**Kick-off memo: powered hydraulic above-knee prosthesis, right leg**

Our rehabilitation laboratory studies how above-knee amputees climb stairs and get out of a chair. With a passive leg, the sound leg does all the lifting. We need a leg that does its share. We will build five a year, each for one wearer.

**Wearer and duty**
- 81 kg; stairs load the leg with 1.15 times body weight.
- Stair moments: 63 N m at the knee, at any bend it reaches, and 104 N m at the ankle.
- The knee bends to at least 80° and straightens from 70° within 1.2 s.
- The ankle moves at least 15° each way. The foot rolls over its ball, bending up to 45° there.
- Landing on a straight leg must not jar the stump.
- At most 3.7 kg on the wearer.

**Safety**
- A torn hose or lost power must not drop the wearer.
- In a stumble the joints must yield before anything breaks.

**Fit**
- The foot goes into a low shoe, 285 mm long and 95 mm wide inside.
- Knee centre settable from 455 to 460 mm above the sole. Knee and foot can each be turned at least 5° in or out.
- The wearer uses a locking liner with an M10 thread. Socket plates use four M6 screws on a 36 mm square.

**What it connects to**
- Two reversible oil power units, off the leg, each with two lines: 100 bar peak, 86 bar over a whole lift, 1.4 l/min. They lock their lines when stopped.
- A control unit with 12 V and an RS-485 pair. It needs both joint angles.
- The tether must come off in one action, and must not go on wrongly.

**Surroundings:** indoor stairs and outdoor steps, with sweat, oil and light rain.

**Maker:** the university's precision workshop. It has no moulds or dies, and no laminating bench.

**Design reasoning**

**1. Loads: one stair step sizes everything**

The stair load is 1.15 × 81 × 9.81 = 914 N. The ankle's 104 N m is that load 114 mm ahead of the ankle, so the foot's bend goes there. I carry the knee's range to 90°, a right angle for sitting, and want 63 N m there too. Normal lifts must work at 86 bar. The 100 bar is reserve.

**2. Cylinders, not rotary actuators**

A vane actuator on the knee axis would need only 63 N m / 8.6 MPa = 7.3 cm³ per radian and would fit. But its straight seals leak at their corners, so a locked knee would sink under the wearer. A piston with a round seal holds. Both cylinders are double-acting, because the leg must also be bent for the next step.

**3. Knee: keep dead centre out of reach**

The cylinder swings on two stubs in the open back of the shin and pushes a pin behind the knee. A pin level with the axis, 38 mm back, would reach dead centre at 85°. Placed 34 mm behind and 17 mm above, it moves dead centre to 112°.

- The lever is 31.7 mm when straight, 30.4 mm at 70° and 18.1 mm at 90°.
- A 24 mm bore at 86 bar gives 452 mm² × 8.6 = 3.89 kN, or 70 N m at 90°. A 22 mm bore would give 59 N m.
- From 70° to straight the rod moves 43.6 mm. At 42 mm/s that takes 1.04 s and 1.14 l/min.

**4. Ankle: it pulls, so it needs its own bore**

The rod pin lies behind the ankle, so drawing the rod in pushes the toes down. I would like the knee's cylinder here as well. With a 12 mm rod, however, a 24 mm bore pulls 2.92 kN, which is 96 N m on the shortest lever of 33 mm. A 26 mm bore pulls 3.59 kN and gives 119 N m.

That lever needs the rod pin 35 mm from the ankle. At 32 mm the shortest lever would be 30.2 mm and give 108 N m, only 4% spare, and cold oil at full speed might need about 88 bar, over the 86 of a whole lift. I keep the ankle's travel to 18° each way, so that a stroke of 24 mm is enough.

**5. Torn hoses and stumbles**

The power units lock the oil. A burst valve sits on the port that carries the wearer: the lower one at the knee, the rod side at the ankle. It shuts at 2 l/min, above the 1.14 l/min that it passes at most in a normal move.

A shut burst valve would make a stumble rigid, so each piston has a relief ball inside it. The spring's 9.1 N/mm × 2.5 mm on a 2.0 mm² seat opens at about 113 bar. I estimate 185 bar in a fast stumble. The most stressed plain wall, 2 mm thick in the ankle barrel, then has 18.5 × 13.5 / 2 = 125 MPa, before the notches of the ports.

**6. Landing: give in the knee and the heel**

The head under the socket rocks up to 3.7° on an 8 mm pin, against two polyurethane pads 21 mm behind it. The stair moment puts 63 / 0.021 = 3.0 kN on 353 mm², or 8.5 MPa. A flat land then meets metal. Under the heel is 6 mm of rubber, and the metal sole plate runs on over it, so the shell is spared.

**7. A hinged toe**

A flexing sole is simpler. But 45° over 40 mm is a radius of 51 mm, which strains even a 2 mm plate by 2%. Aluminium 7075 yields at about 0.7%. So two plates share a 6 mm pin with a return spring. They butt when flat and stop at 60°.

**8. The shank is also the ankle cylinder's housing**

The lower shank is 41 mm across and open at the back for the cylinder. Its 30 mm spigot is one piece with it, which saves a joint. A slit neck on the shin cradle is clamped to the spigot by a collar. A ring under the neck, turned 4 to 14 mm high, sets the length. Turning the spigot sets toe-out by up to 8°.

The shank's width comes from its back edges. At 38 mm across I estimate 163 MPa there with side load and twist, against a handbook fatigue strength of about 159 MPa in full reversal. At 41 mm each side wall beside the cylinder has 62 mm² instead of 41, and 163 × 41 / 62 makes that about 110 MPa. It costs about 37 g.

At the top, slots 30° apart in the head and 35° apart in the socket's anchor form a vernier. It turns the knee 5° or 10° under the socket.

**9. Pivots**

All seven pins go in from the inner side and are pressed into both cheeks. The tip is 0.2 mm thinner and so passes the bushes. An M3 screw through a flag stops creep and turning. The knee runs in two HK1012 needle bearings on a hardened 10 mm shaft, and the other pivots in PTFE-lined bushes.

**10. Processes for five legs a year**

- **Load-carrying links:** 7075-T6, milled or turned from solid. A carbon cradle would need a mould and a laminating bench. Pockets have cutter radii, and the pivots of a link are reamed in one set-up wherever they share a direction.
- **Cylinders:** 42CrMo4 barrels, rods and eyes, with bronze pistons and glands.
- **Pins:** 16MnCr5, case-hardened and ground.
- **Socket, shells, sensor caps, clips:** PA12, printed from powder, so each wearer's socket needs no mould. The shells are open below, which lets the powder out.
- **Heel rubber, treads and knee bumpers:** cut from rubber sheet by laser. The two polyurethane pads are parted from rod.
- **Bought:** bearings, bushes, seals, hose fittings, burst valves, shuttle lock, liner, magnets and screws.

**11. Hoses, cables and angles**

Four 6 mm hoses run up the inner side and pass beside the knee axis with a bow of slack. They end at a manifold behind the socket. The tether's plate goes over two unequal guide pins, so it fits one way only, and one M6 screw draws it on. The signal cable has a plug of its own beside it.

A magnet on the ankle pin and one on the knee shaft each face a Hall chip. Both chips report to a board in the shin, under a clear hood with a foam gasket. It takes 12 V and talks RS-485. No motor current reaches the leg.

**12. Assembly**

1. Screw foot shell and ankle bracket to the sole plate, and bond the rubber.
2. Join the toe with its spring and pin, then fit the toe shell.
3. Build each rod with eye, gland and piston outside its barrel, slide it in, and close the gland.
4. Hang the ankle cylinder in the lower shank, and pin both to the bracket.
5. Fit board, hood and stops in the cradle, then the knee, its shaft and its cylinder.
6. Clamp the cradle on the spigot: clamp screw first, then the radial screws.
7. Fit adapter, socket, hoses, lock and liner, then fill and bleed.

**13. Service**

- The centre bolt frees the socket once the shuttle lock is out and hoses and signal cable are undone.
- The collar frees the shin once the lines to the ankle are undone.
- Holes in the heel pad and tread leave the foot's screws within reach.

**14. Check against the brief**

- **Knee, 63 N m at any bend:** met up to 80°, where cold oil at full speed still leaves 3.66 kN × 25 mm = 91 N m. At 90° it has 70 N m without friction, or 66 N m with cold oil at full speed, so the last degrees have to be tested.
- **Ankle, 104 N m:** to be tested. Without friction it has 119 N m at the ends of travel. If cold oil at full speed costs 5 bar and leaves 81, 418 mm² × 8.1 MPa × 33 mm = 112 N m. Friction may then take 7%; it and the cold oil's loss have to be measured.
- **Straightening in 1.2 s:** to be tested; 1.04 s at full rod speed, which leaves 0.16 s for starting and stopping. If the power units need longer, the rod must be driven faster; their 1.4 l/min allows 51 mm/s.
- **Ranges:** met; knee 90° (80° asked), ankle 18° each way (15°), toe 60° (45°).
- **Mass, 3.7 kg:** missed. I estimate 4.2 kg, of which 1.45 kg is the socket end and 0.78 kg the cylinders. Thinning the socket's 4.5 mm wall and the solid knee head saves only about 0.2 kg, so cradle, knee chassis and foot must be lightened too, as far as their strength allows. Will the laboratory accept whatever then still exceeds 3.7 kg?
- **Shoe:** met; the foot is 256 × 84 mm, the shoe 285 × 95 mm inside.
- **Knee height and turning:** met; 453 to 463 mm (455 to 460 asked), foot 8°, knee 10° (5° each).
- **Liner thread and plate pattern:** met; the lock's pin has M10, and the anchor four M6 on a 36 mm square.
- **Supply and signals:** met; each cylinder has two lines, and the larger flow, the ankle's, is 531 mm² × 42 mm/s = 1.34 l/min of the 1.4. The shin board runs on 12 V and sends both angles by RS-485.
- **Tether:** it fits one way only, but coming off in one action is missed. One screw frees the four oil lines, and the signal plug is undone separately. The signal contacts must move into the tether's plate, and one lever that can't be knocked open must replace the M6 screw, so that a single pull frees all. Plate and lever still have to be worked out, as do the lighter parts. The model below has none of these yet, and it can't be released without them.
- **Strength under 914 N:** to be tested. The lower shank's back edges are the spot to watch: I estimate about 110 MPa with side load and twist, against a fatigue strength of about 159 MPa.
- **Stumble:** to be tested. At 185 bar the knee makes up to 8.4 kN × 38 mm = 318 N m, five times the stair moment, and the socket's fastening must survive it. The pull on its four M6 inserts in printed PA12 has to be worked out before release.
- **Torn hose, lost power, soft landing, rain, sweat and oil:** to be tested. The treads, heel rubber and knee bumpers are still natural rubber, which swells in oil; they must change to nitrile first.
- **Five a year without moulds or laminating:** met; no process chosen in section 10 needs either.

Trade-offs I accept: the leg takes stairs step by step, has no free swing, and is too slow for normal walking. The socket's flexion, adduction and shift are fixed once it is printed.

design.py (build123d, millimetres) builds the pieces and their assembly, and ends with product, the parts list, where each made piece names the folder of its shop programs. Its other words: bodies: what moves as one, the first standing still; joins: how the copies of a body hold; joints: a tree, each at 0 in the pose drawn; after: joints that move first; holds_by: the pair that keeps a setting, or hand, or load; stops: copies that meet at the end of a range; loops: pins that close a linkage; springs: their two ends; cables: drawn only; order: each copy with the way it comes from, and how far; show: about six seconds of the product at work; stands: false if it is held, hung or bolted down; comes_out: pulls right out; bends: pressed aside as the other moves; in_place: wound, tied or threaded where it sits; carries: the load of its use; yearly: how many are made in a year; spec: the ratings, loads, sizes and flows of such a product; drives: what moves each axis. Part 1 of 4:

FILE: design.py
"""Powered hydraulic above-knee prosthesis for a right leg: knee and ankle are driven by cylinders, the toe is sprung.

Each link has its own frame, with x forward, y to the wearer's left and z up the leg; hoses and cables run up the inner side, to couplings behind the socket.
The cylinders are double-acting and work at 100 bar; their two power units stand off the leg.
"""
import math
from collections import namedtuple
from functools import cache

from build123d import *


X, Y, Z = Vector(1, 0, 0), Vector(0, 1, 0), Vector(0, 0, 1)
ON_BASE = (Align.CENTER, Align.CENTER, Align.MIN)
SIDES = (-1, 1)

# A hole from its mouth along a way. kind: drill, ream, step (reamed a little wider than the bore it lies in), tap, flat, slot (drawn out radially) or cone (a countersink alone);
# sink: a counterbore's diameter and depth; cone: a countersink's diameter.
Bore = namedtuple("Bore", "at way d depth kind blind sink cone pitch", defaults=("drill", False, None, None, None))
COARSE = {2.5: 0.45, 3: 0.5, 4: 0.7, 5: 0.8, 6: 1, 8: 1.25, 10: 1.5}
LEAD_IN, DRILL_POINT, REAM_STOCK, SEAT_PRESS, DOWEL_PRESS = 0.4, 140, 0.2, 0.03, 0.02

# ---------------------------------------------------------------- axes and pose
TOE_AXIS = (114, 18)  # x and z in the foot, from the sole under the ankle
ANKLE_HEIGHT, KNEE_AXIS = 76, (13, 377)  # the knee's shaft goes through the cradle's cheeks; x and z from the ankle axis
KNEE_DROP, STANCE_AXIS = 16, (0, 2)  # in the thigh, whose origin is the middle of the chassis' hub; the knee axis lies straight under it
HEEL_LIFT, ANKLE_BEND, KNEE_BEND = 4, 13.5, 55.5
TOE_TRAVEL, ANKLE_TRAVEL, KNEE_TRAVEL, STANCE_TRAVEL = 60, 18, 90, 3.7  # a step bends the toe 45 degrees at most
ANKLE_CRANK, ANKLE_ANCHOR = (-33.6, 9.5), (0, 115)  # rod pin in the foot and barrel pin in the shank, from the ankle axis
KNEE_CRANK, TRUNNION = (-34, 17), (0, 223)  # rod pin from the knee axis, with its dead centre at 112 degrees of bend; trunnion from the ankle axis
BAR, STAIR_BAR, STUMBLE_BAR, ROD_SPEED, WEARER_KG, STAIR_LOAD = 100, 86, 185, 42, 81, 1.15

# ---------------------------------------------------------------- pivots
PIN_D, SMALL_PIN_D, PIN_PLAY, PIN_PRESS, PIN_CHAMFER = 8, 6, 0.03, 0.03, 0.5
Bush = namedtuple("Bush", "bore outside length flange")  # flanged composite bushes
BUSH, ANKLE_BUSH, BUSH_WALL = Bush(PIN_D, 10, 7.5, 15), Bush(10, 12, 12, 18), 1
SMALL_BUSH_D, SMALL_BUSH_LENGTH = 8, 10  # wrapped composite bush 6 x 8 x 10
EYE_WIDTH, ANKLE_LUG_WIDTH, END_PLAY = 14, 23, 0.1  # the ankle's bushes bear the wearer on the sole's edge
FORK_GAP, ANKLE_GAP = (width + 2 * BUSH_WALL + END_PLAY for width in (EYE_WIDTH, ANKLE_LUG_WIDTH))
MAGNET_D, MAGNET_HEIGHT, MAGNET_SEAT = 6, 4, 1  # magnetised across its diameter; it stands well clear of its steel pin

# Each pin goes in from the inner side and is pressed into both cheeks; its tip is a step thinner, and so passes the bushes.
# A screw through its flag keeps it from creeping and turning
Pin = namedtuple("Pin", "d length grip play magnet", defaults=(PIN_PLAY, False))
PIN_STEP, FLAG_THICK, FLAG_RIM, FLAG_REACH, FLAG_TIP_R, FLAG_SCREW = 0.2, 1.5, 1.5, 3.5, 2.9, (3, 6)
TOE_PIN, STANCE_PIN, CYLINDER_PIN = Pin(SMALL_PIN_D, 67, 7), Pin(PIN_D, 37, 4.7), Pin(PIN_D, 36, 7.7)
ANKLE_PIN, KNEE_SHAFT = Pin(ANKLE_BUSH.bore, 36, 5.3, magnet=True), Pin(10, 57.5, 7, 0.01, True)
# A pin in its fork: x, y and z of the flag's seat, the way that the flag points, and the thickness of the cheek under it
Fork = namedtuple("Fork", "pin at flag cheek")


def bush_seat(width, bush=BUSH):
    """The seat of two flanged bushes, chamfered at both ends for the bend under their flanges."""
    return [Bore((0, s * width / 2, 0), -s * Y, bush.outside, depth, kind, cone=bush.outside + 2 * BUSH_WALL) for s, depth, kind in [(1, width, "ream"), (-1, BUSH_WALL, "cone")]]


def flag_screw(fork):
    return Vector(fork.at) + fork.flag * (fork.pin.d / 2 + FLAG_REACH)


def pin_seat(fork):
    """The stepped bore for a pin, and the thread for its flag's screw."""
    pin = fork.pin
    return [Bore(fork.at, -Y, pin.d - PIN_STEP, pin.length + 3, "ream"), Bore(fork.at, -Y, pin.d, pin.length - pin.grip + 0.1, "step"), Bore(flag_screw(fork), -Y, FLAG_SCREW[0], fork.cheek, "tap")]


# ---------------------------------------------------------------- foot
SOLE_SIDE = [(-59, 31, 30), (5, 31, 200), (104, 45, 200), (197, 25, 29)]  # the sole is symmetric
TREAD, PLATE_TOP, HEEL_PAD, HEEL_TOP = 2, 12, 6, 18
HEEL_BACK, HEEL_FRONT, HEEL_STEP, SPLIT = SOLE_SIDE[0][0], -3, 0, 108
HEEL_BAND, BAND_END, BAND_R = 4, -34, 3.2  # the heel block is a band; inside it the plate runs on over the pad and takes the heel's strike
PLATE_POCKETS, POCKET_FLOOR, POCKET_R = [(38, 94, -22, -3), (38, 94, 3, 22)], 5.5, 5.5
TOE_POCKET = (138, 176, -17, 17)
LUG_R, LUG_ROOT, LUG_INNER, LUG_PLAY, TOE_LUG_WIDTH = 6, 96, 16, 0.2, 7.5
TOE_LUG_INNER = LUG_INNER + SMALL_BUSH_LENGTH + LUG_PLAY
TOE_LUG_OUTER = TOE_LUG_INNER + TOE_LUG_WIDTH
LUG_RELIEF = (100, 128, LUG_INNER - 2, TOE_LUG_INNER)
LUG_RELIEF_FLOOR = 7
TAIL_END = 104.5  # the toe's lugs have tails, which stop it on the sole plate before the shells meet
WIRE, COIL_R, COILS, COIL_PITCH, SPRING_LEG, SPRING_PRELOAD = 1.6, 4.4, 13, 2.1, 17, 60
SHELL_WALL, TOE_WALL, SHELL_TOP, SHELL_FRONT, SHELL_RIM, RIM_RISE = 3, 2.2, 62, 105, 4, 1
SHELL_OPENINGS = [(-24, 30, -15, 15), (-19, 17, -19, 19)]
# x, half width, height, fullness
INSTEP = [(-64, 32, 112, 2.2), (-43, 32, 112, 2.2), (-22, 32, 110, 2.2), (-1, 33, 98, 2.2), (20, 35, 80, 2.2),
          (41, 37, 63, 2.3), (62, 40, 51, 2.5), (83, 43, 42, 2.8), (104, 45, 38, 3), (125, 45, 37, 3)]
HEEL_WAIST = [(2, 0), (18, 0), (34, 1.6), (50, 2), (66, 1.4)]  # height, and how far the shell stands in from the sole
TOE_ROOT = 100
# height, and the length and width there as parts of the sole's
TOES = [(12, 1, 1), (16.5, 0.975, 0.985), (21, 0.89, 0.95), (25.5, 0.76, 0.9), (30, 0.6, 0.83), (34, 0.44, 0.72), (37, 0.3, 0.56)]
TOE_SHELL_BACK = [(121, PLATE_TOP), (131, 39)]
SEAM_WIDTH, SEAM_DEPTH, WELT_R = 1.2, 0.8, 0.7
# Seams of the shells, by x and z: heel counter, arch, vamp, four short ones and one behind the rim; those across the toes
FOOT_SEAMS = [[(-27, 61), (-26, 43), (-31, 16)], [(-60, 16), (-44, 28), (-26, 35), (-2, 36), (26, 33), (59, 24), (85, 20), (100, 20)],
              [(-8, 61), (13, 48), (33, 39), (60, 31), (84, 28), (100, 28)], [(59, 24), (39, 10)], [(-28.4, 26), (-13, 17)],
              [(-54, 16), (-41, 21), (-28.6, 25)], [(90, 19.8), (86, 10)], [(97, 28), (97, 45)]]
TOE_SEAMS = [*([(x, 10), (x, top)] for x, top in [(148, 21.2), (160, 21.2), (170, 21.2), (176, 32), (190, 17.5)]), [(124, 26), (146, 21.2)]]
# Seams on top, by x and y: two up the instep, and two along the toes
FOOT_APRON, TOE_APRON = [[(97, s * 13), (72, s * 9), (46, s * 4)] for s in SIDES], [[(122, s * 19), (148, s * 21), (170, s * 24)] for s in SIDES]
SOLE_EDGE_SEAMS, TOE_EDGE_SEAMS, EDGE_SEAM = [-9, 38, 84], [160, 192], (2, 0.3)  # flutes in the plates' edges, by x; their diameter and depth
TOE_WELT = TOES[2]  # the section where a seam runs round the toes
BOSS_D, TAPPING_PILOT, SHELL_SCREW_SEAT, SHELL_SCREW_LENGTH = 8, 2.3, 3, 9.5
SHELL_SCREWS = [Bore((x, y, HEEL_PAD), Z, 3.2, HEEL_TOP - HEEL_PAD, sink=(6, HEEL_TOP - HEEL_PAD - SHELL_SCREW_SEAT)) for x, y in [(-24, -22), (-24, 22)]]
SHELL_SCREWS += [Bore((x, y, TREAD), Z, 3.2, PLATE_TOP - TREAD, sink=(6, PLATE_TOP - TREAD - SHELL_SCREW_SEAT)) for x, y in [(72, -29), (72, 29)]]
TOE_SCREWS = [Bore((x, y, TREAD), Z, 3.2, PLATE_TOP - TREAD, sink=(6, PLATE_TOP - TREAD - SHELL_SCREW_SEAT)) for x, y in [(142, -24), (142, 24)]]
SCREW_ACCESS_D = 6.5

BRACKET_WIDTH, BRACKET_PLAY, BRACKET_FORK_DEPTH, CRANK_R = 28, 0.1, 12, 8.5
BRACKET_HEAD, BRACKET_LEDGE, BRACKET_THROAT = 36, -21, (-20, 40, -ANKLE_GAP / 2, ANKLE_GAP / 2, 4.5)  # the fork is wider than the base, and opens out for the shank's lug
# Between the rooms for the rod's eye and the shank's lug, a web joins the cheeks across the root of the crank
BRACKET_WEB_BACK, BRACKET_WEB_FRONT, BRACKET_WEB_TOP, BRACKET_WEB_R = -17, -14, 1, 3.2
BRACKET_ROOMS = [(-50, BRACKET_WEB_BACK, -FORK_GAP / 2, FORK_GAP / 2, BRACKET_WEB_R), (BRACKET_WEB_FRONT, *BRACKET_THROAT[1:4], BRACKET_WEB_R)]
ANKLE_FORK = Fork(ANKLE_PIN, (0, BRACKET_HEAD / 2, 0), -X, (BRACKET_HEAD - ANKLE_GAP) / 2)
ANKLE_ROD_FORK = Fork(CYLINDER_PIN, (ANKLE_CRANK[0], BRACKET_HEAD / 2, ANKLE_CRANK[1]), X, (BRACKET_HEAD - FORK_GAP) / 2)
BRACKET_BASE = PLATE_TOP - ANKLE_HEIGHT
BRACKET_CORNERS = [(-20, BRACKET_BASE), (28, BRACKET_BASE), (28, -50, 6), (16, -30, 20), (9.5, 6.5, 3), (-42.1, 21.5, CRANK_R), (-41.1, 2.5, CRANK_R),
                   (-22, -3, 10), (-15, -15, 10), (-15, -42, 10), (-20, -50, 6)]
BRACKET_WINDOW = [(-8, -42, 4.5), (13, -42, 4.5), (8, -22, 4.5), (-8, -22, 4.5)]
BRACKET_BOLTS, BRACKET_DOWEL_X = [(x, y) for x in (-13, 21) for y in (-7, 7)], 4
BRACKET_SCREWS = [Bore((x, y, z), Z, 5.5, PLATE_TOP - z, cone=11.2) for x, y in BRACKET_BOLTS for z in [HEEL_PAD if x < HEEL_FRONT else TREAD]]
SOLE_HOLES = [*SHELL_SCREWS, *BRACKET_SCREWS, Bore((BRACKET_DOWEL_X, 0, PLATE_TOP), -Z, 4 - DOWEL_PRESS, 6, "ream", True),
              Bore((TOE_AXIS[0], -LUG_INNER - SMALL_BUSH_LENGTH, TOE_AXIS[1]), Y, SMALL_BUSH_D, 2 * (LUG_INNER + SMALL_BUSH_LENGTH), "ream")]
TOE_FORK = Fork(TOE_PIN, (TOE_AXIS[0], TOE_LUG_OUTER, TOE_AXIS[1]), -X.rotate(Axis.Y, 33), TOE_LUG_WIDTH)
TOE_HOLES = [*TOE_SCREWS, *pin_seat(TOE_FORK)]
BRACKET_HOLES = [*pin_seat(ANKLE_FORK), *pin_seat(ANKLE_ROD_FORK),
                 *(Bore((x, y, BRACKET_BASE), Z, 5, 11.5, "tap", True) for x, y in BRACKET_BOLTS), Bore((BRACKET_DOWEL_X, 0, BRACKET_BASE), Z, 4, 7, "ream", True)]

# ---------------------------------------------------------------- lower shank, height ring and collar
TUBE_D, TUBE_BOTTOM, TUBE_TOP, TUBE_EDGE, TUBE_BACK = 41, 20, 136, 2, -12.5
ANKLE_LUG_R, ANKLE_LUG_BLANK_D, LUG_ROOT_R, HEEL_RELIEF = 11, 33, 3.2, 5
FOOT_WIDTH = 18  # of a barrel, across its bushes' seats
HANGER_SLOT, HANGER_WINDOW_TOP, SLOT_R = FOOT_WIDTH + 2 * BUSH_WALL + END_PLAY, 124, 5.5
# Width, floor and ends of the steps that follow the barrel's round, and of the room for the rod's eye
BARREL_SLOTS = [(31, 5, 37, 108), (32, -8, 37, 78), (26, 8.5, 64, 108), (HANGER_SLOT, 13, 80, 128), (14, -10, 24, 45)]
# The walls' back edges are in tension at push-off, so their land runs straight on past the slots' corners and the cylinder's pin.
SLOT_LAND = (-8.8, BARREL_SLOTS[0][2], HANGER_WINDOW_TOP)  # x and ends of a land, 2.5 wide or more, where the slot's walls would run out in a knife edge
SENSOR_FLAT, SENSOR_FLAT_TOP, SENSOR_SCREWS = 16.5, 38, [(-5, 32.1), (5, 32.1)]  # the screws from a joint's axis
SENSOR_DOWELS, SENSOR_DOWEL = [(-6.7, 27.2), (6.7, 27.2)], (2.5, 8)  # they centre the Hall chip on its magnet within 0.2
HANGER_FLAT = (18, 108, 127)  # under the pin's flag: y, and its ends
HANGER_FORK = Fork(CYLINDER_PIN, (ANKLE_ANCHOR[0], HANGER_FLAT[0], ANKLE_ANCHOR[1]), Z, HANGER_FLAT[0] - HANGER_SLOT / 2)
PYLON_D, PYLON_PLAY, SPIGOT_LENGTH, SPIGOT_BORE, SPIGOT_ROOT_R = 30, 0.04, 50, 22, 1.5  # 30 mm prosthetic tube size, in one piece with the lower shank
SPIGOT_TOP, DRAIN_Z, DRAIN_D = TUBE_TOP + SPIGOT_LENGTH, 131, 4
RING_D, RING_HEIGHT = 39, 4  # the ring is turned to the wearer's length, up to 14 high; toe-out is set by turning the spigot in the collar
NECK_D, NECK_BOTTOM, NECK_TOP = 35, TUBE_TOP + RING_HEIGHT, 160
# The M5 clamp screw is tightened first, to 8 N m: the collar then squeezes the slit neck onto the spigot and holds 70 N m.
# The radial screws seat on their heads and touch no spigot. The back one keys the collar in the neck's slit;
# those at the sides stand in windows of the spigot, and catch it if the clamp is loose.
COLLAR_D, COLLAR_PLAY, COLLAR_SCREW_Z, COLLAR_SLIT, COLLAR_SPOT = 41, 0.05, 150, 1.5, (7.5, 0.3)
SPIGOT_WINDOW = (-4.25, 4.25, 147.5, 162.5, 3.2)  # leaves 8 degrees of toe-out each way, and 10 of height
EAR_WIDTH, EAR_SCREW, EAR_ROOT_R = 16, (23.5, 155), 4.2
EAR_CORNERS = [(-COLLAR_D, NECK_BOTTOM), (20.8, NECK_BOTTOM), (20.8, 145, 5), (28.5, 152, 5), (28.5, NECK_TOP, 5), (-COLLAR_D, NECK_TOP)]
COLLAR_SCREWS = [Bore(Z * COLLAR_SCREW_Z - way * COLLAR_D / 2, way, 4, (COLLAR_D - NECK_D) / 2 + 0.5, "tap", sink=COLLAR_SPOT) for way in (Y, -Y, X)]
TUBE_PROFILE = [(0, -ANKLE_LUG_R), (ANKLE_LUG_BLANK_D / 2, -ANKLE_LUG_R), (ANKLE_LUG_BLANK_D / 2, TUBE_BOTTOM), (TUBE_D / 2, TUBE_BOTTOM, TUBE_EDGE), (TUBE_D / 2, TUBE_TOP),
                ((PYLON_D - PYLON_PLAY) / 2, TUBE_TOP, SPIGOT_ROOT_R), ((PYLON_D - PYLON_PLAY) / 2, SPIGOT_TOP - 1), (PYLON_D / 2 - 1, SPIGOT_TOP), (0, SPIGOT_TOP)]
SPIGOT_HOLE = Bore((0, 0, SPIGOT_TOP), -Z, SPIGOT_BORE, SPIGOT_TOP - DRAIN_Z, "flat", True)


def sensor_seat(y, z):
    """Two threads and two dowel holes for a sensor's cap, on a face at y, over a joint's axis at z."""
    return [*(Bore((x, y, z + up), -Y, 3, 7, "tap", True) for x, up in SENSOR_SCREWS),
            *(Bore((x, y, z + up), -Y, SENSOR_DOWEL[0] - DOWEL_PRESS, SENSOR_DOWEL[1] / 2, "ream", True) for x, up in SENSOR_DOWELS)]


TUBE_HOLES = [*bush_seat(ANKLE_LUG_WIDTH, ANKLE_BUSH), *pin_seat(HANGER_FORK), Bore((0, TUBE_D / 2, DRAIN_Z), -Y, DRAIN_D, TUBE_D), *sensor_seat(SENSOR_FLAT, 0)]
RING_BORE = Bore((0, 0, TUBE_TOP), Z, PYLON_D + 0.1, RING_HEIGHT, cone=PYLON_D + 2 * SPIGOT_ROOT_R)
COLLAR_HOLES = [Bore((0, 0, NECK_TOP), -Z, NECK_D + COLLAR_PLAY, NECK_TOP - NECK_BOTTOM, "flat"),
                *COLLAR_SCREWS, Bore((EAR_SCREW[0], -EAR_WIDTH, EAR_SCREW[1]), Y, 5.5, EAR_WIDTH, "flat", True, (9, EAR_WIDTH / 2)),
                Bore((EAR_SCREW[0], EAR_WIDTH / 2, EAR_SCREW[1]), -Y, 5, EAR_WIDTH / 2, "tap")]

# ---------------------------------------------------------------- shin cradle
# z, back, front, half width, depth of the front corners, half the front flat, depth of the back corners, half the back flat
CRADLE_STATIONS = [(186, -24, 20, 21.5, 16, 4.5, 16, 6.5), (210, -27.5, 23, 24.5, 15, 5, 14, 8), (230, -28, 25.5, 26, 13, 7, 9, 10), (322, -28, 36, 26, 13, 8, 8, 10),
                   (350, -28, 41, 29, 12, 11, 8, 10), (390, -28, 42, 29, 10, 12, 8, 10)]
CRADLE_SIDE, CHEEK_OUTER, CRADLE_TOP = CRADLE_STATIONS[2][3], CRADLE_STATIONS[-1][3], 387
CRADLE_TRIM = [(-40, 130), (50, 130), (50, CRADLE_TOP), (5.8, CRADLE_TOP, 8), (-29.5, 210), (-40, 210)]
FLOOR_LEAN = 6.5
FLOOR = Plane(origin=(17.5, 0, 230), x_dir=(math.sin(math.radians(FLOOR_LEAN)), 0, math.cos(math.radians(FLOOR_LEAN))),
              z_dir=(-math.cos(math.radians(FLOOR_LEAN)), 0, math.sin(math.radians(FLOOR_LEAN))))  # the inside of the front wall; x runs up the shin
TRUNNION_WALL, CHEEK_INNER = 15, 21.5
CRADLE_ROOM = [(-28, TRUNNION_WALL), (6, CHEEK_INNER)]  # where each width begins, and half of it
CRADLE_CHANNELS, CHANNEL_HALF, CHANNEL_DEPTH = [(-8, 17), (38, 86)], 11, 3
NECK_SLIT, NECK_SLIT_END = 5, -53
CRADLE_SEAMS = [(1, 11, 1), (1, -11, -1), (2, 14, 1), (2, -14, -1), (3, -13, 1), (4, -8, 1)]  # a ring's station, the x where it ends, and the side it lies on
SIDE_SEAM = [(12, 233), (22, 321)]  # by x and z
FRONT_SEAMS = [*([(s * 6, 231), (s * 7, 321)] for s in SIDES), [(-15, 386), (-15, 375), (-13, 362), (0, 353.5), (13, 362), (15, 375), (15, 386)]]  # by y and z; the last runs round the notch
ENGRAVER_D, ENGRAVED = 2, 0.4
# A web between the cheeks carries the knee's stops. Each bumper is shut in a tight pocket, and metal meets before the piston ends its stroke
STOP_WEB_START, STOP_WEB_HEIGHT, STOP_WEB_RAMP = 113, 14, 13
CHIN_SLOPE, CHIN_REACH, CHIN_GAP, HEEL_GAP = 30, 28, 2, 1.5
CHIN = Plane(origin=(KNEE_AXIS[0], 0, KNEE_AXIS[1]), x_dir=X.rotate(Axis.Y, CHIN_SLOPE), z_dir=Z.rotate(Axis.Y, CHIN_SLOPE))  # the underside of the knee cap when the leg is straight
NOTCH = (-10, 34, -12, 12, 10)  # for the knee cap, along the chin
EXTENSION_BUMPER, EXTENSION_THICK = (15, 26, -9, 9, 3.2), 8
FLEXION_BUMPER, FLEXION_PLACES, PLUG_PRESS = (10, 6), [(121, s * 14) for s in SIDES], 0.4  # diameter and length; places over the floor
TRUNNION_BOSS_D, TRUNNION_BOSS_FACE, TRUNNION_BOSS_EDGE = 28, 29.5, 3
STUB_HEAD_D, STUB_HEAD, STUB_THREAD, STUB_SHANK_D, STUB_KEY = 18, 2.5, 12, 10.5, 6
SHAFT_D, CHEEK_SCREW, CHEEK_SINK = KNEE_SHAFT.d, (-6, -13.5), 3  # the screw, placed from the knee axis, only pegs a thrust plate
KNEE_FORK = Fork(KNEE_SHAFT, (KNEE_AXIS[0], CHEEK_OUTER, KNEE_AXIS[1]), -Z, CHEEK_OUTER - CHEEK_INNER)
BOARD_MIDDLE, BOARD_SHIFT, BOARD_LENGTH, BOARD_WIDTH, BOARD_THICK, BOARD_PITCH, BOARD_SPACER = 62, -5, 68, 28, 1.6, 60, 0.5  # the shift makes room for its plugs
COVER_ENDS, COVER_HALF, COVER_WALL = (26, 98), CHEEK_INNER - 0.3, 1.5  # a hood that keeps oil and rain off the board, and is clear for its status lamp
COVER_TAB, COVER_SCREWS = 3.5, [(22, 0), (102, 0)]
COVER_ROOF = [(-COVER_HALF, 6), (5.5, 6), (15, 13.5), (COVER_HALF, 13.5)]  # y and height at its lower end: under the barrel, and over the plugs
GASKET_THICK, GASKET_GAP, GASKET_WIDTH, GASKET_LAP = 1.5, 1, 2, 0.2  # the hood's tabs stop on the floor when the foam is squeezed by a third
GROMMETS, GROMMET_HEIGHT, GROMMET_WINDOW = [46.5, 59.6, 72.7], 7.5, 13  # along and over the floor, in the hood's wall; they go in through a window of the cradle
GROMMET_HOLE, GROMMET_FLANGE, GROMMET_SKIN, GROMMET_PIERCED = 8, (12, 1.8), 0.8, 2.4  # the holes pass the leads' plugs; each skin is stretched round its lead
CLIPS, CLIP_SCREW_PITCH = [(-3, 256), (8.5, 317)], 13
CRADLE_HOLES = [Bore((0, 0, NECK_BOTTOM), Z, PYLON_D, SPIGOT_LENGTH, "flat", True, cone=PYLON_D + 1), Bore((0, 0, NECK_BOTTOM), Z, SPIGOT_BORE, 70, "flat", True),
                *(Bore((0, s * NECK_D / 2, COLLAR_SCREW_Z), -s * Y, 4.5, (NECK_D - PYLON_D) / 2 + 0.5) for s in SIDES),
                *(Bore((TRUNNION[0], s * TRUNNION_BOSS_FACE, TRUNNION[1]), -s * Y, STUB_THREAD, TRUNNION_BOSS_FACE - TRUNNION_WALL, "tap", sink=(STUB_HEAD_D + 0.4, STUB_HEAD), pitch=1) for s in SIDES),
                *pin_seat(KNEE_FORK),
                *(Bore((KNEE_AXIS[0] + CHEEK_SCREW[0], s * CHEEK_OUTER, KNEE_AXIS[1] + CHEEK_SCREW[1]), -s * Y, 4, CHEEK_OUTER - CHEEK_INNER, "tap", sink=(7.5, CHEEK_SINK)) for s in SIDES),
                *(Bore(FLOOR.from_local_coords((*place, STOP_WEB_HEIGHT)), -FLOOR.z_dir, FLEXION_BUMPER[0], FLEXION_BUMPER[1] - HEEL_GAP, "flat", True) for place in FLEXION_PLACES),
                *(Bore(FLOOR.from_local_coords(place), -FLOOR.z_dir, 3, 5.3, "tap", True) for place in COVER_SCREWS),
                *(Bore((x + s * CLIP_SCREW_PITCH, CRADLE_SIDE, z), -Y, 3, CRADLE_SIDE - CHEEK_INNER, "tap") for x, z in CLIPS for s in SIDES),
                *(Bore(FLOOR.from_local_coords((BOARD_MIDDLE + s * BOARD_PITCH / 2, BOARD_SHIFT, 0)), -FLOOR.z_dir, 2.5, 5.1, "tap", True) for s in SIDES)]

# ---------------------------------------------------------------- knee
NEEDLE_D, NEEDLE_LENGTH = 14, 12  # drawn cup needle bearing HK1012, packed with grease; the thrust plates close its ends
THRUST, THRUST_R, THRUST_TAIL_R = 2, 9, 4.2
HUB_R, HUB_HALF, HUB_EDGE, LOBE_R, LOBE_ROOT_R = 17, CHEEK_INNER - THRUST - END_PLAY, 3, 12, 6.2  # the lobe holds the needle bearings
HUB_CORNERS = [(-60, -40), (4.5, -40), (HUB_R, -0.5, HUB_R), (HUB_R, 30), (-60, 30)]  # its rounded front runs out into the lobe
DECK_BACK, DECK_FRONT, DECK_BOTTOM, DECK_TOP, DECK_HALF = -32, 13.5, 9, 20, 23
ROD_PIN, ROD_SLOT_END, ROD_SLOT_TOP = (KNEE_CRANK[0], KNEE_CRANK[1] - KNEE_DROP), -21.5, 12
HEEL_REACH, HEEL_DROP = 31, FLOOR.to_local_coords(CHIN.origin).Z - STOP_WEB_HEIGHT - HEEL_GAP  # the chassis' heel meets the flexion bumpers; from the knee axis
RECESS, RECESS_DEPTH, JIG_HOLE = (-17.5, -7.5, -6.5, 4.5, 2.2), 2, (-12.5, -1)
PANEL, PANEL_DEPTH, LUG_RING_D = (-26.5, -19, -11.5, 4.5, 2.2), 0.8, 12.5  # sunk in the flanks, and round the rod pin's tip
TONGUE_WIDTH, TONGUE_R = 24, 8  # of the head, with a bush in each end
TONGUE_GAP = TONGUE_WIDTH + 2 * BUSH_WALL + END_PLAY
TONGUE_POCKET, TONGUE_FLOOR = (-11, 11, -TONGUE_GAP / 2, TONGUE_GAP / 2, 3.2), STANCE_AXIS[1] - TONGUE_R - 0.5
STANCE_FORK, KNEE_ROD_FORK = (Fork(pin, (x, HUB_HALF - FLAG_THICK, z), X, HUB_HALF - FLAG_THICK - gap / 2)  # their flags are sunk, to pass the cradle's cheek
                              for pin, (x, z), gap in [(STANCE_PIN, STANCE_AXIS, TONGUE_GAP), (CYLINDER_PIN, ROD_PIN, FORK_GAP)])
FLAG_PLAY = 0.3
# The buffers are squeezed 0.2 at rest; they carry the stair's 63 N m at 2.4 degrees, and 100 N m before the head lands
BUFFERS, BUFFER_D, BUFFER_HEIGHT, BUFFER_SEAT = [(-21, -9), (-21, 9)], 15, 6, 0.6
BUFFER_ROOM, BUFFER_FLOOR = 18, DECK_TOP - 3.8  # the pocket that they bulge into
CAP_WIDTH, CAP_ROOT_R, CAP_EDGE, CAP_FRONT = 20, 3.2, HUB_EDGE, [(39, 4.5, 70), (36, DECK_BOTTOM, 3.6)]  # the knee cap is part of the chassis
CHASSIS_HOLES = [Bore((0, HUB_HALF, -KNEE_DROP), -Y, NEEDLE_D - SEAT_PRESS, 2 * HUB_HALF, "ream"), *pin_seat(STANCE_FORK), *pin_seat(KNEE_ROD_FORK),
                 Bore((ROD_PIN[0], -HUB_HALF, ROD_PIN[1]), Y, LUG_RING_D, PANEL_DEPTH, "flat", True),
                 Bore((0, -HUB_HALF, -KNEE_DROP), Y, NEEDLE_D - SEAT_PRESS, 1, "cone", cone=NEEDLE_D + 2 * LEAD_IN),
                 *(Bore((JIG_HOLE[0], s * (HUB_HALF - RECESS_DEPTH), JIG_HOLE[1]), -s * Y, 7, 2, "flat", True) for s in SIDES),
                 *(Bore((x, y, BUFFER_FLOOR), -Z, BUFFER_D + 0.2, BUFFER_SEAT, "flat", True) for x, y in BUFFERS), *sensor_seat(DECK_HALF, -KNEE_DROP)]

HEAD_D, HEAD_BOTTOM, HEAD_UNDER, HEAD_TOP, HEAD_EDGE, SKIRT_BACK = 60, DECK_BOTTOM, 21, 42, 2, 15  # its skirt stops on the knee cap
HEAD_LAND = Plane(Pos(STANCE_AXIS[0], 0, STANCE_AXIS[1]) * Rot(0, STANCE_TRAVEL, 0) * Pos(0, 0, DECK_TOP - STANCE_AXIS[1]))  # its back lands flat on the deck
LAND_ENDS, SPANNER_HOLE = (-33, -13), Bore((HEAD_D / 2, 0, 17.5), -X, 8, 8, "flat", True)  # a pin spanner holds the head while the centre bolt is tightened
ADAPTER_D, ADAPTER_SEAT, ADAPTER_STEM_D = 30, 3, 26
CLOCK_DOWELS = [(9.5, 0), (0, 9.5)]  # into the head and into the socket's anchor
# Each has five slots, 30 and 35 degrees apart: a vernier that turns the knee 5 or 10 degrees in or out under the socket
HEAD_VERNIER, ANCHOR_VERNIER = ([Vector(place).rotate(Axis.Z, k * step) for k in range(-2, 3)] for place, step in zip(CLOCK_DOWELS, (30, 35)))
VERNIER_WIDTH, VERNIER_FLOAT = 3.05, 0.3  # the slots are radial, so that the adapter's spigots centre it and its dowels only clock it
HEAD_SLOTS = [Bore(place + Z * (HEAD_TOP - ADAPTER_SEAT), -Z, VERNIER_WIDTH, 4, "slot", True) for place in HEAD_VERNIER]
HEAD_PROFILE = [(0, HEAD_BOTTOM), (HEAD_D / 2, HEAD_BOTTOM), (HEAD_D / 2, HEAD_TOP, HEAD_EDGE), (0, HEAD_TOP)]
HEAD_HOLES = [Bore((0, 0, HEAD_TOP), -Z, ADAPTER_D, ADAPTER_SEAT, "flat", True, cone=ADAPTER_D + 1), Bore((0, 0, HEAD_TOP - ADAPTER_SEAT), -Z, 10, 17.5, "tap", True),
              SPANNER_HOLE, *(bore._replace(at=(STANCE_AXIS[0], bore.at[1], STANCE_AXIS[1])) for bore in bush_seat(TONGUE_WIDTH))]

# ---------------------------------------------------------------- socket
SOCKET_BOTTOM, SOCKET_CREASE, SOCKET_R, SOCKET_DOME, SOCKET_TAPER, SOCKET_WALL, SOCKET_FLOOR, SOCKET_TOP = 52, 83, 52, 31, 7, 4.5, 68, 350
# The brim, from the inner side round the back: its angle from the front, its height, and how many degrees its round lip is flared.
# The inner side is level with the seat, and only the outer wing rises over the hip
BRIM = [(90, 268, 50), (130, 268, 50), (165, 268, 42), (200, 269, 12), (218, 283, 8), (232, 306, 8), (250, 334, 8), (275, 344, 8), (305, 330, 12), (335, 303, 25), (360, 290, 38), (405, 274, 48), (450, 268, 50)]
FLARE_R, BRIM_SECTIONS = 8, 48
ANCHOR_D, ANCHOR_THICK, ANCHOR_SEAT, BOLT_SQUARE = 70, 11, 2, 36  # four M6 on the 36 mm square of prosthetic socket plates
ANCHOR_TOP = SOCKET_FLOOR + ANCHOR_THICK
ANCHOR_PROFILE = [(ANCHOR_D / 2 - 1, SOCKET_FLOOR), (ANCHOR_D / 2, SOCKET_FLOOR + 1), (ANCHOR_D / 2, ANCHOR_TOP - 1), (ANCHOR_D / 2 - 1, ANCHOR_TOP)]
ANCHOR_BOLTS = [(i * BOLT_SQUARE / 2, j * BOLT_SQUARE / 2) for i in SIDES for j in SIDES]
# The leg hangs on the liner's ratchet pin, in a shuttle lock on the anchor; its button stands through the socket's inner wall
LOCK_D, LOCK_HEIGHT, LOCK_TURN, LOCK_SCREW_X, LOCK_GRIP, LATCH_Z, LATCH_TRAVEL, BUTTON_D, BUTTON_ENDS = 52, 20, -23, 17, 9, 11, 1.5, 13, (46, 59)
LOCK_PLACE = Rot(0, 0, LOCK_TURN) * Pos(0, 0, ANCHOR_TOP)
RATCHET_D, RATCHET_ROOT_D, RATCHET_PITCH, RATCHET_TEETH, RATCHET_STUD = 8, 6, 3, 4, (10, 8)  # M10, the thread of locking liners
ANCHOR_HOLES = [Bore((0, 0, SOCKET_FLOOR), Z, ADAPTER_STEM_D, ANCHOR_SEAT, "flat", True, cone=ADAPTER_STEM_D + 0.8), Bore((0, 0, ANCHOR_TOP), -Z, 10.5, ANCHOR_THICK, cone=22.4),
                *(Bore((x, y, ANCHOR_TOP), -Z, 6.6, ANCHOR_THICK, cone=13.4) for x, y in ANCHOR_BOLTS),
                *(Bore((LOCK_PLACE * Pos(s * LOCK_SCREW_X, 0, 0)).position, -Z, 4, ANCHOR_THICK, "tap") for s in SIDES)]
ANCHOR_SLOTS = [slot._replace(at=place + Z * (SOCKET_FLOOR + ANCHOR_SEAT), way=Z) for slot, place in zip(HEAD_SLOTS, ANCHOR_VERNIER)]
ADAPTER_ENDS = (HEAD_TOP - ADAPTER_SEAT, SOCKET_FLOOR + ANCHOR_SEAT)
ADAPTER_PROFILE = [(ADAPTER_D / 2 - 0.6, ADAPTER_ENDS[0]), (ADAPTER_D / 2 - 0.02, ADAPTER_ENDS[0] + 0.6), (ADAPTER_D / 2 - 0.02, SOCKET_BOTTOM), (ADAPTER_STEM_D / 2 - 0.02, SOCKET_BOTTOM),
                   (ADAPTER_STEM_D / 2 - 0.02, ADAPTER_ENDS[1] - 0.6), (ADAPTER_STEM_D / 2 - 0.6, ADAPTER_ENDS[1])]
ADAPTER_HOLES = [Bore((0, 0, ADAPTER_ENDS[1]), -Z, 10.5, ADAPTER_ENDS[1] - ADAPTER_ENDS[0]),
                 *(Bore((*place, z), way, 3 - DOWEL_PRESS, 5, "ream", True) for place, z, way in zip(CLOCK_DOWELS, ADAPTER_ENDS, (Z, -Z)))]
LINER_WALL, LINER_PAD, LINER_END_R, LINER_BOTTOM, LINER_OVER = 3, 11, 24, ANCHOR_TOP + LOCK_HEIGHT, 3  # it is trimmed just above the brim
# The manifold is the fixed half of a multi-coupling, behind the socket's inner side, where it clears both the other thigh and a chair.
# The tether's plate carries all four oil lines; it goes over two unequal guide pins, in one way only, and one M6 screw draws it on
MANIFOLD_TURN, MANIFOLD_SEAT, MANIFOLD_Z, MANIFOLD_HEIGHT, MANIFOLD_DEPTH, MANIFOLD_GRIP, MANIFOLD_PAD = 45, 62, 135, 20, 31, 14, 46
MANIFOLD_CORNERS = [(-29, 0, 2), (35, 0, 2), (35, 12, 5), (6, MANIFOLD_DEPTH, 5), (-6, MANIFOLD_DEPTH, 5), (-29, 10, 5)]
OIL_PORTS, SIGNAL_PORT, DRAW_THREAD, MANIFOLD_SCREWS = [(-7, 7), (-7, 21), (7, 21), (7, 7)], (27, 7), (0, 14), [-17, 17]
GUIDE_PINS, GUIDE_PIN_LENGTH, GUIDE_PIN_SUNK = [((-24, 6), 5), ((0, 27), 4)], 30, 8  # place and diameter; they stand 5 above the nipples
MANIFOLD_PLACE = Rot(0, 0, MANIFOLD_TURN) * Pos(0, MANIFOLD_SEAT, MANIFOLD_Z) * Rot(-SOCKET_TAPER, 0, 0)  # it leans with the wall, which stays 10 off the couplings' axes
ANCHOR_INSERT, MANIFOLD_INSERT = (6, 10), (4, 6)
MANIFOLD_HOLES = [*(Bore((*place, MANIFOLD_HEIGHT / 2), -Z, 8, MANIFOLD_HEIGHT, "tap", pitch=1) for place in OIL_PORTS), Bore((*DRAW_THREAD, MANIFOLD_HEIGHT / 2), -Z, 6, MANIFOLD_HEIGHT, "tap"),
                  *(Bore((*place, MANIFOLD_HEIGHT / 2), -Z, d - DOWEL_PRESS, GUIDE_PIN_SUNK, "ream", True) for place, d in GUIDE_PINS),
                  Bore((*SIGNAL_PORT, MANIFOLD_HEIGHT / 2), -Z, 10, 13, "tap", True, pitch=0.75), Bore((*SIGNAL_PORT, MANIFOLD_HEIGHT / 2), -Z, 8, MANIFOLD_HEIGHT),
                  *(Bore((x, MANIFOLD_DEPTH, 0), -Y, 4.5, MANIFOLD_DEPTH, sink=(7.6, MANIFOLD_DEPTH - MANIFOLD_GRIP)) for x in MANIFOLD_SCREWS)]

# ---------------------------------------------------------------- cylinders; z runs from the barrel's pivot to the rod's eye
# bore, outside, the gland's thread, floor of the bore, stroke, length between the pins when shut, end of the barrel, end of the pivot's flats, length of the eye,
# radius of the foot, and whether it carries the wearer by pulling
Ram = namedtuple("Ram", "bore outside thread floor stroke shut end flats eye foot pulls")
KNEE_RAM = Ram(24, 28, 26, 10, 56, 119, 97.5, 8, 18.5, 14, False)  # its upper port opens straight into the end of the stroke
ANKLE_RAM = Ram(26, 30, 28, 15, 24, 99, 70.5, 12, 25, 12.5, True)  # it pushes off with the rod's side, and so has the wider bore
BARREL_END, MOUTH_WALL, ROD_D, ROD_PLAY = -9, 1.5, 12, 0.06
PISTON_LENGTH, PISTON_PLAY, PISTON_NOSE, PISTON_STEP, PISTON_SLOT = 16, 0.2, 3.2, 1.4, (3, 2)
PISTON_SEAL, PISTON_GUIDE, GLAND_SEAL = (5.5, 2.2, 4.9), (9, 2.5, 3.1), (-5.8, 2.1, 2.4)  # a groove's start and width, and how much smaller than the bore it is
SLIDE_RING = 0.95  # thickness of the hard polyurethane ring that an O-ring presses into the bore, in a groove to ISO 7425-1
GLAND_THREAD_LENGTH, GLAND_FLANGE, GLAND_FLAT, THREAD_RELIEF = 8.5, 2.5, 1, 2  # six turns bear a stumble with 22 MPa of shear
ROD_SEAL, WIPER = (1, 2.6, ROD_D + 3.3), (7.2, 2.4, ROD_D + 3.6)  # start, width and diameter, from where the gland's thread begins
STUD_D, STUD_LENGTH, STUD_NECK_D = 8, 8, 6.6  # M8 x 1 with a round relief; piston and eye are tightened against each other to 15 N m
EYE_R, EYE_NECK_D, EYE_FLAT_END, EYE_SPANNER = 10, 15, -10, (13, 7)  # the neck's flats: across, and long
# A relief valve in each piston, inside the burst valve: in a stumble its ball lifts at 110 bar, and the joint yields
RELIEF_OFFSET, RELIEF_SEAT_D, RELIEF_FLOOR, RELIEF_BALL_D, RELIEF_BORE, RELIEF_SCREW = 7, 1.6, 2, 2.5, 3.3, (4, 4)
RELIEF_WIRE, RELIEF_SPRING_D, RELIEF_COILS, RELIEF_FREE, RELIEF_FITTED = 0.55, 2.8, 9, 10, 7.5  # 9.1 N/mm and 23 N; the oil passes round it
RELIEF_BALL_Z = RELIEF_FLOOR + math.sqrt(RELIEF_BALL_D ** 2 - RELIEF_SEAT_D ** 2) / 2
RELIEF_SPRING_Z = RELIEF_BALL_Z + math.sqrt(RELIEF_BALL_D ** 2 - (RELIEF_SPRING_D - 2 * RELIEF_WIRE) ** 2) / 2
PORT_WALL, PORT_PAD, PORT_THREAD, PORT_STUD, PORT_OFFSET, PORT_RELIEF, PORT_BORE = 5.2, 9, 5, 4, 3, 0.5, 2.5
ELBOW_D, ELBOW_HEIGHT, ELBOW_OUTLET, ELBOW_REACH, FERRULE_D, VALVE_D, HOSE_D, HOSE_BORE, CABLE_D = 9, 8, 4.2, 17, 7.2, 8, 6, 3, 3
PISTON_THREAD = Bore((0, 0, PISTON_LENGTH), -Z, STUD_D, STUD_LENGTH + 1.5, "tap", True, pitch=1)
STUB_TIP, STUB_SHOULDER, STUB_SEAT = FOOT_WIDTH / 2 + BUSH_WALL - BUSH.length, HANGER_SLOT / 2, TRUNNION_BOSS_FACE - STUB_HEAD
STUB_PROFILE = [(0, STUB_TIP), (PIN_D / 2 - PIN_CHAMFER, STUB_TIP), ((PIN_D - PIN_PLAY) / 2, STUB_TIP + PIN_CHAMFER), ((PIN_D - PIN_PLAY) / 2, STUB_SHOULDER), (STUB_SHANK_D / 2, STUB_SHOULDER),
                (STUB_SHANK_D / 2, TRUNNION_WALL), (STUB_THREAD / 2, TRUNNION_WALL + 0.75), (STUB_THREAD / 2, STUB_SEAT), (STUB_HEAD_D / 2, STUB_SEAT),
                (STUB_HEAD_D / 2, TRUNNION_BOSS_FACE - 0.5), (STUB_HEAD_D / 2 - 0.5, TRUNNION_BOSS_FACE), (0, TRUNNION_BOSS_FACE)]
STUB_RELIEF, STUB_KEY_DEPTH = (STUB_SEAT - THREAD_RELIEF, THREAD_RELIEF, STUB_SHANK_D), 4
STUB_PILOT = Bore((0, 0, TRUNNION_BOSS_FACE), -Z, STUB_KEY, STUB_KEY_DEPTH + 1.5, blind=True)

# ---------------------------------------------------------------- angle sensors and clips
ANGLE_BOARD, ANGLE_SCREW_X, ANGLE_BOARD_GAP = (-9.5, 17.5, -7, 7), 6.5, 2.8  # the Hall chip stands 1 mm off the magnet
SENSOR_CAP, SENSOR_RIM, SENSOR_ROOM, SENSOR_BACK, SENSOR_POST_D = (-11.5, 26, -9, 9), -0.4, 8.8, 10.5, 4.6  # 6 of room behind the mated plug
SENSOR_CABLE, SENSOR_GRIP, SENSOR_END, CABLE_SQUEEZE = 6.1, 4, 36, 0.2
ANKLE_MAGNET_FACE, KNEE_MAGNET_FACE = (fork.at[1] + FLAG_THICK - MAGNET_SEAT + MAGNET_HEIGHT for fork in (ANKLE_FORK, KNEE_FORK))
ANKLE_CAP_SEAT, KNEE_CAP_SEAT = SENSOR_FLAT - ANKLE_MAGNET_FACE, DECK_HALF - KNEE_MAGNET_FACE
CLIP_SIZE, CLIP_CENTRE, CLIP_MOUTH = (34, 8, 10), 6.5, 0.8
CABLE_TIE_BUNDLE = CABLE_D  # drawn tight round a lead behind its grommet, a tie takes the pull off the plug
CABLE_TIE_W = 2.5  # strap width
CABLE_TIE_T = 1  # strap thickness
CABLE_TIE_HEAD_L = 5  # head length, along the strap
CABLE_TIE_HEAD_W = 4.7  # width over all, across the head or its screw eye
CABLE_TIE_HEAD_H = 3.6  # head height, outward from the bundle
CABLE_TIE_HOLE = 0  # screw hole in the eye, 0 without one
CABLE_TIE_EYE_T = 0  # thickness of the eye, 0 without one
CABLE_TIE_Y = COVER_HALF - COVER_WALL - GROMMET_FLANGE[1] - CABLE_TIE_HEAD_W / 2
CLIP_SLOTS = [(-6, HOSE_D), (1.4, HOSE_D), (7.3, CABLE_D)]
HOSE_BENDS = (31, 20)  # of the ankle's lower and upper hose
# Rows in which the lines cross the knee: turn about the leg, place from the knee axis, lean forward and outward, and pitch
LINE_ROWS = [(0, (-2, 42, -28), 2, 27, 7), (0, (-6, 53, 24), 2, 10, 7), (30, (-6, 60, 90), -17, 24, 9)]
FITTING_LENGTH, FITTING_STUD, SOCKET_TAIL = 17, 8, 32
KNEE_OUTLETS = (38, 62)  # the knee's elbows point up, and this far to the left


# ---------------------------------------------------------------- helpers
def rounded(corners):
    """A closed path from corners (x, y) or (x, y, radius). In a path, a point with a radius is reached by an arc, anticlockwise if it is positive."""
    path = []
    for before, corner, after in zip(corners[-1:] + corners[:-1], corners, corners[1:] + corners[:1]):
        if len(corner) == 2:
            path.append(corner)
            continue
        at, radius = Vector(corner[:2]), corner[2]
        back, on = (Vector(before[:2]) - at).normalized(), (Vector(after[:2]) - at).normalized()
        run = radius / math.tan(math.acos(back.dot(on)) / 2)
        start, end = at + back * run, at + on * run
        path += [(start.X, start.Y), (end.X, end.Y, math.copysign(radius, on.cross(back).Z))]
    return path


def face(path, plane=Plane.XY):
    """The face inside a path, on a plane."""
    edges = []
    for start, end in zip(path[-1:] + path[:-1], path):
        a, b = Vector(start[:2]), Vector(end[:2])
        if len(end) == 3:
            bulge = abs(end[2]) - math.sqrt(max(end[2] ** 2 - (b - a).length ** 2 / 4, 0))
            edges.append(Edge.make_three_point_arc(a, (a + b) / 2 + (b - a).normalized().cross(Z) * math.copysign(bulge, end[2]), b))
        elif (b - a).length > 1e-6:
            edges.append(Edge.make_line(a, b))
    return plane * Face(Wire(edges))


def rectangle(x0, x1, y0, y1, radius=0):
    return rounded([(x, y, radius) if radius else (x, y) for x, y in [(x0, y0), (x1, y0), (x1, y1), (x0, y1)]])


def teardrop(big, small, reach):
    """The path round two circles: a big radius at the origin, and a small one further along x."""
    x, y, _ = X.rotate(Axis.Z, math.degrees(math.acos((big - small) / reach)))
    return [(-big, 0, big), (big * x, -big * y, big), (reach + small * x, -small * y), (reach + small * x, small * y, small), (big * x, big * y)]

def both_sides(half):
    """The corners of a symmetric outline, from those of its left half."""
    return [(x, -y, *radius) for x, y, *radius in half] + half[::-1]


def level(z):
    return Plane.XY.offset(z)


def side(y):
    """The plane of x and z at y."""
    return Plane.XZ.offset(-y)


def turned(path):
    return face(path, Plane.XZ)


def groove(start, width, d, to=50):
    """The section of a groove between two diameters."""
    return turned(rectangle(min(d, to) / 2, max(d, to) / 2, start, start + width))


def pitch_of(bore):
    return bore.pitch or COARSE[bore.d]


def pilot_of(bore):
    """Diameter and depth of the drilled hole under a bore."""
    if bore.kind == "tap":
        return round(bore.d - pitch_of(bore), 2), bore.depth + 2 * pitch_of(bore) * bore.blind
    if bore.kind == "ream":
        return round(bore.d - REAM_STOCK, 1), bore.depth + 0.7 * bore.blind
    return bore.d, bore.depth


def mouth_of(bore):
    """Diameter of the countersink or lead-in at a bore's mouth."""
    return bore.cone or (bore.d + 2 * LEAD_IN if bore.kind in ("ream", "step", "slot") else bore.d)


def cutters(bores):
    """The solids that a list of bores takes away."""
    solids = []
    for bore in bores:
        sink_d, floor = bore.sink or (0, 0)
        pilot, deep = pilot_of(bore)
        path = [(0, 0), (sink_d / 2, 0), (sink_d / 2, floor)] if bore.sink else [(0, 0)]
        path += [(mouth_of(bore) / 2, floor), (bore.d / 2, floor + (mouth_of(bore) - bore.d) / 2), (bore.d / 2, bore.depth)]
        if bore.blind and bore.kind != "flat":
            path += [(pilot / 2, bore.depth), (pilot / 2, deep), (0, deep + pilot / 2 / math.tan(math.radians(DRILL_POINT / 2)))]
        else:
            path += [(0, bore.depth)]
        solids.append(Plane(origin=bore.at, z_dir=bore.way) * Solid.revolve(turned(path), 360, Axis.Z))
    return solids


def slot_ends(slot):
    """The centres of a radial slot's two ends."""
    return [slot.at + Vector(slot.at.X, slot.at.Y).normalized() * s * VERNIER_FLOAT for s in SIDES]


def slot_cutters(slots):
    """What radial slots take away, with the lead-ins at their mouths."""
    with BuildPart() as room:
        for slot in slots:
            for width, depth, taper in [(slot.d, slot.depth, 0), (mouth_of(slot), 2 * LEAD_IN, 45)]:
                with BuildSketch(Plane(slot.at, slot_ends(slot)[1] - slot.at, slot.way)):
                    SlotCenterToCenter(2 * VERNIER_FLOAT, width)
                extrude(amount=depth, taper=taper)
    return room.part


def threads(bores):
    return [{"male": False, "d": b.d, "pitch": pitch_of(b), "from": tuple(Vector(b.at) + b.way * (b.sink or (0, 0))[1]), "to": tuple(Vector(b.at) + b.way * b.depth)} for b in bores if b.kind == "tap"]


def thread(male, d, pitch, start, end):
    return {"male": male, "d": d, "pitch": pitch, "from": (0, 0, start), "to": (0, 0, end)}


# ---------------------------------------------------------------- foot
def sole(z, inset=0):
    """The foot's outline at a height."""
    outline = face(rounded(both_sides(SOLE_SIDE)))
    return level(z) * (Face(outline.outer_wire().offset_2d(-inset)) if inset else outline)


def arch(x, half, height, fullness, grow=0):
    """A section across the foot, which stands on z = 0."""
    turns = [math.radians(a) for a in range(0, 181, 15)]
    reach = [(abs(math.cos(t)) ** fullness + math.sin(t) ** fullness) ** (-1 / fullness) for t in turns]
    points = [Vector(x, (half + grow) * r * math.cos(t), (height + grow) * r * math.sin(t)) for t, r in zip(turns, reach)]
    return Face(Wire([Edge.make_spline(points, parameters=turns), Edge.make_line(points[-1], points[0])]))


def span(x0, x1):
    """All that lies between two places along the foot."""
    return Solid.make_box(x1 - x0, 200, 200, Plane((x0, -100, -50)))


def sole_sheet(x0, x1, z0, z1, bores=()):
    """A piece of rubber sheet to the foot's outline, with a hole under each screw."""
    with BuildPart() as sheet:
        extrude(sole(z0), z1 - z0, dir=Z)
        add(span(x0, x1), mode=Mode.INTERSECT)
        for bore in bores:
            if bore.kind == "drill" and x0 < bore.at[0] < x1:
                with Locations((*bore.at[:2], z0)):
                    Cylinder(max(SCREW_ACCESS_D, mouth_of(bore) + 0.4) / 2, z1 - z0, align=ON_BASE, mode=Mode.SUBTRACT)
    return sheet.part


def edge_seams(places, top):
    """Flutes up the edge of a plate, drilled just outside its outline."""
    d, depth = EDGE_SEAM
    halves = [(x, (sole(0) & Edge.make_line((x, 0), (x, 60))).length) for x in places]
    return [Bore((x, s * (half + d / 2 - depth), TREAD), Z, d, top - TREAD) for x, half in halves for s in SIDES]


def make_heel_pad():
    return sole_sheet(HEEL_BACK, HEEL_FRONT, 0, HEEL_PAD, SOLE_HOLES)


def make_heel_block():
    with BuildPart() as block:
        add(sole_sheet(HEEL_BACK, BAND_END, HEEL_PAD, HEEL_TOP))
        extrude(sole(0, HEEL_BAND), HEEL_TOP, dir=Z, mode=Mode.SUBTRACT)
        fillet(block.edges().filter_by(Axis.Z).group_by(Axis.X)[-1].sort_by(Axis.Y)[1:3], BAND_R)
    return block.part


def make_sole_tread():
    return sole_sheet(HEEL_FRONT, SPLIT, 0, TREAD, SOLE_HOLES)


def make_toe_tread():
    return sole_sheet(SPLIT, 2 * SPLIT, 0, TREAD, TOE_HOLES)


def make_sole_plate(flutes=SOLE_EDGE_SEAMS):
    top, nose = TOE_AXIS[1] + LUG_R, TOE_AXIS[0] + LUG_R
    flank = [(2 * HEEL_BACK, HEEL_PAD), (HEEL_FRONT, HEEL_PAD), (HEEL_FRONT, TREAD), (SPLIT, TREAD), (SPLIT, PLATE_TOP),
             (HEEL_STEP + HEEL_TOP - PLATE_TOP, PLATE_TOP), (HEEL_STEP, HEEL_TOP), (2 * HEEL_BACK, HEEL_TOP)]
    with BuildPart() as plate:
        extrude(sole(TREAD), HEEL_TOP - TREAD, dir=Z)
        extrude(face(flank, side(0)), 60, both=True, mode=Mode.INTERSECT)
        add(make_heel_block(), mode=Mode.SUBTRACT)
        with Locations((0, 0, PLATE_TOP)):  # the channel that locates the bracket
            Box(-2 * HEEL_BACK, BRACKET_WIDTH + BRACKET_PLAY, HEEL_TOP, align=ON_BASE, mode=Mode.SUBTRACT)
        for pocket in PLATE_POCKETS:
            extrude(face(rectangle(*pocket, POCKET_R), level(POCKET_FLOOR)), PLATE_TOP, dir=Z, mode=Mode.SUBTRACT)
        for s in SIDES:  # hinge lugs
            extrude(face(rounded([(LUG_ROOT, PLATE_TOP), (nose, PLATE_TOP), (nose, top, LUG_R), (LUG_ROOT, top, LUG_R)]), side(s * LUG_INNER)), SMALL_BUSH_LENGTH, dir=s * Y)
        add(cutters([*SOLE_HOLES, *edge_seams(flutes, HEEL_TOP)]), mode=Mode.SUBTRACT)
    return plate.part


def under_tail(x):
    """The height of a tail's underside, which lies flat on the sole plate when the toe is bent all the way."""
    bend = math.radians(TOE_TRAVEL)
    return TOE_AXIS[1] + (PLATE_TOP - TOE_AXIS[1] + (TOE_AXIS[0] - x) * math.sin(bend)) / math.cos(bend)


def make_toe_plate():
    top, nose = TOE_AXIS[1] + LUG_R, TOE_AXIS[0] + LUG_R
    lug = rounded([(SPLIT, PLATE_TOP), (nose, PLATE_TOP), (nose, top, LUG_R), (TAIL_END, top), (TAIL_END, under_tail(TAIL_END)), (SPLIT, under_tail(SPLIT))])
    with BuildPart() as plate:
        extrude(sole(TREAD), PLATE_TOP - TREAD, dir=Z)
        add(span(SPLIT, 2 * SPLIT), mode=Mode.INTERSECT)
        extrude(face(rectangle(*TOE_POCKET, POCKET_R), level(POCKET_FLOOR)), PLATE_TOP, dir=Z, mode=Mode.SUBTRACT)
        for s in SIDES:  # hinge lugs, and room for those of the sole plate
            extrude(face(lug, side(s * TOE_LUG_INNER)), TOE_LUG_WIDTH, dir=s * Y)
            extrude(face(rectangle(*LUG_RELIEF[:2], s * LUG_RELIEF[2], s * LUG_RELIEF[3], 4.5), level(LUG_RELIEF_FLOOR)), PLATE_TOP - LUG_RELIEF_FLOOR, dir=Z, mode=Mode.SUBTRACT)
        add(cutters([*TOE_HOLES, *edge_seams(TOE_EDGE_SEAMS, PLATE_TOP)]), mode=Mode.SUBTRACT)
    return plate.part


def screw_bosses(bores):
    """Columns over the screws that hold a shell."""
    return [Solid.make_cylinder(BOSS_D / 2, SHELL_TOP + 10, Plane((*b.at[:2], -1))) for b in bores]


def screw_pilots(bores):
    return cutters([Bore(Vector(b.at) + Z * b.depth, Z, TAPPING_PILOT, SHELL_SCREW_LENGTH - SHELL_SCREW_SEAT + 1, "flat", True) for b in bores])


def seams(lines, core, plane=Plane.XZ):
    """What a shell's seams take away: thin walls through the foot, outside a core."""
    walls = []
    for line in lines:
        with BuildPart() as wall:
            with BuildSketch(plane):
                trace(Edge.make_spline([Vector(point) for point in line]), SEAM_WIDTH)
            extrude(amount=60, both=True)
            add(core, mode=Mode.SUBTRACT)
        walls.append(wall.part)
    return walls


def instep(inset):
    """The foot's form, set in from its skin."""
    with BuildPart() as form:
        loft([arch(*row, -inset) for row in INSTEP])
        loft([sole(z, waist + inset) for z, waist in HEEL_WAIST], mode=Mode.INTERSECT)
        split(bisect_by=level(SHELL_TOP - inset), keep=Keep.BOTTOM)
    return form.part
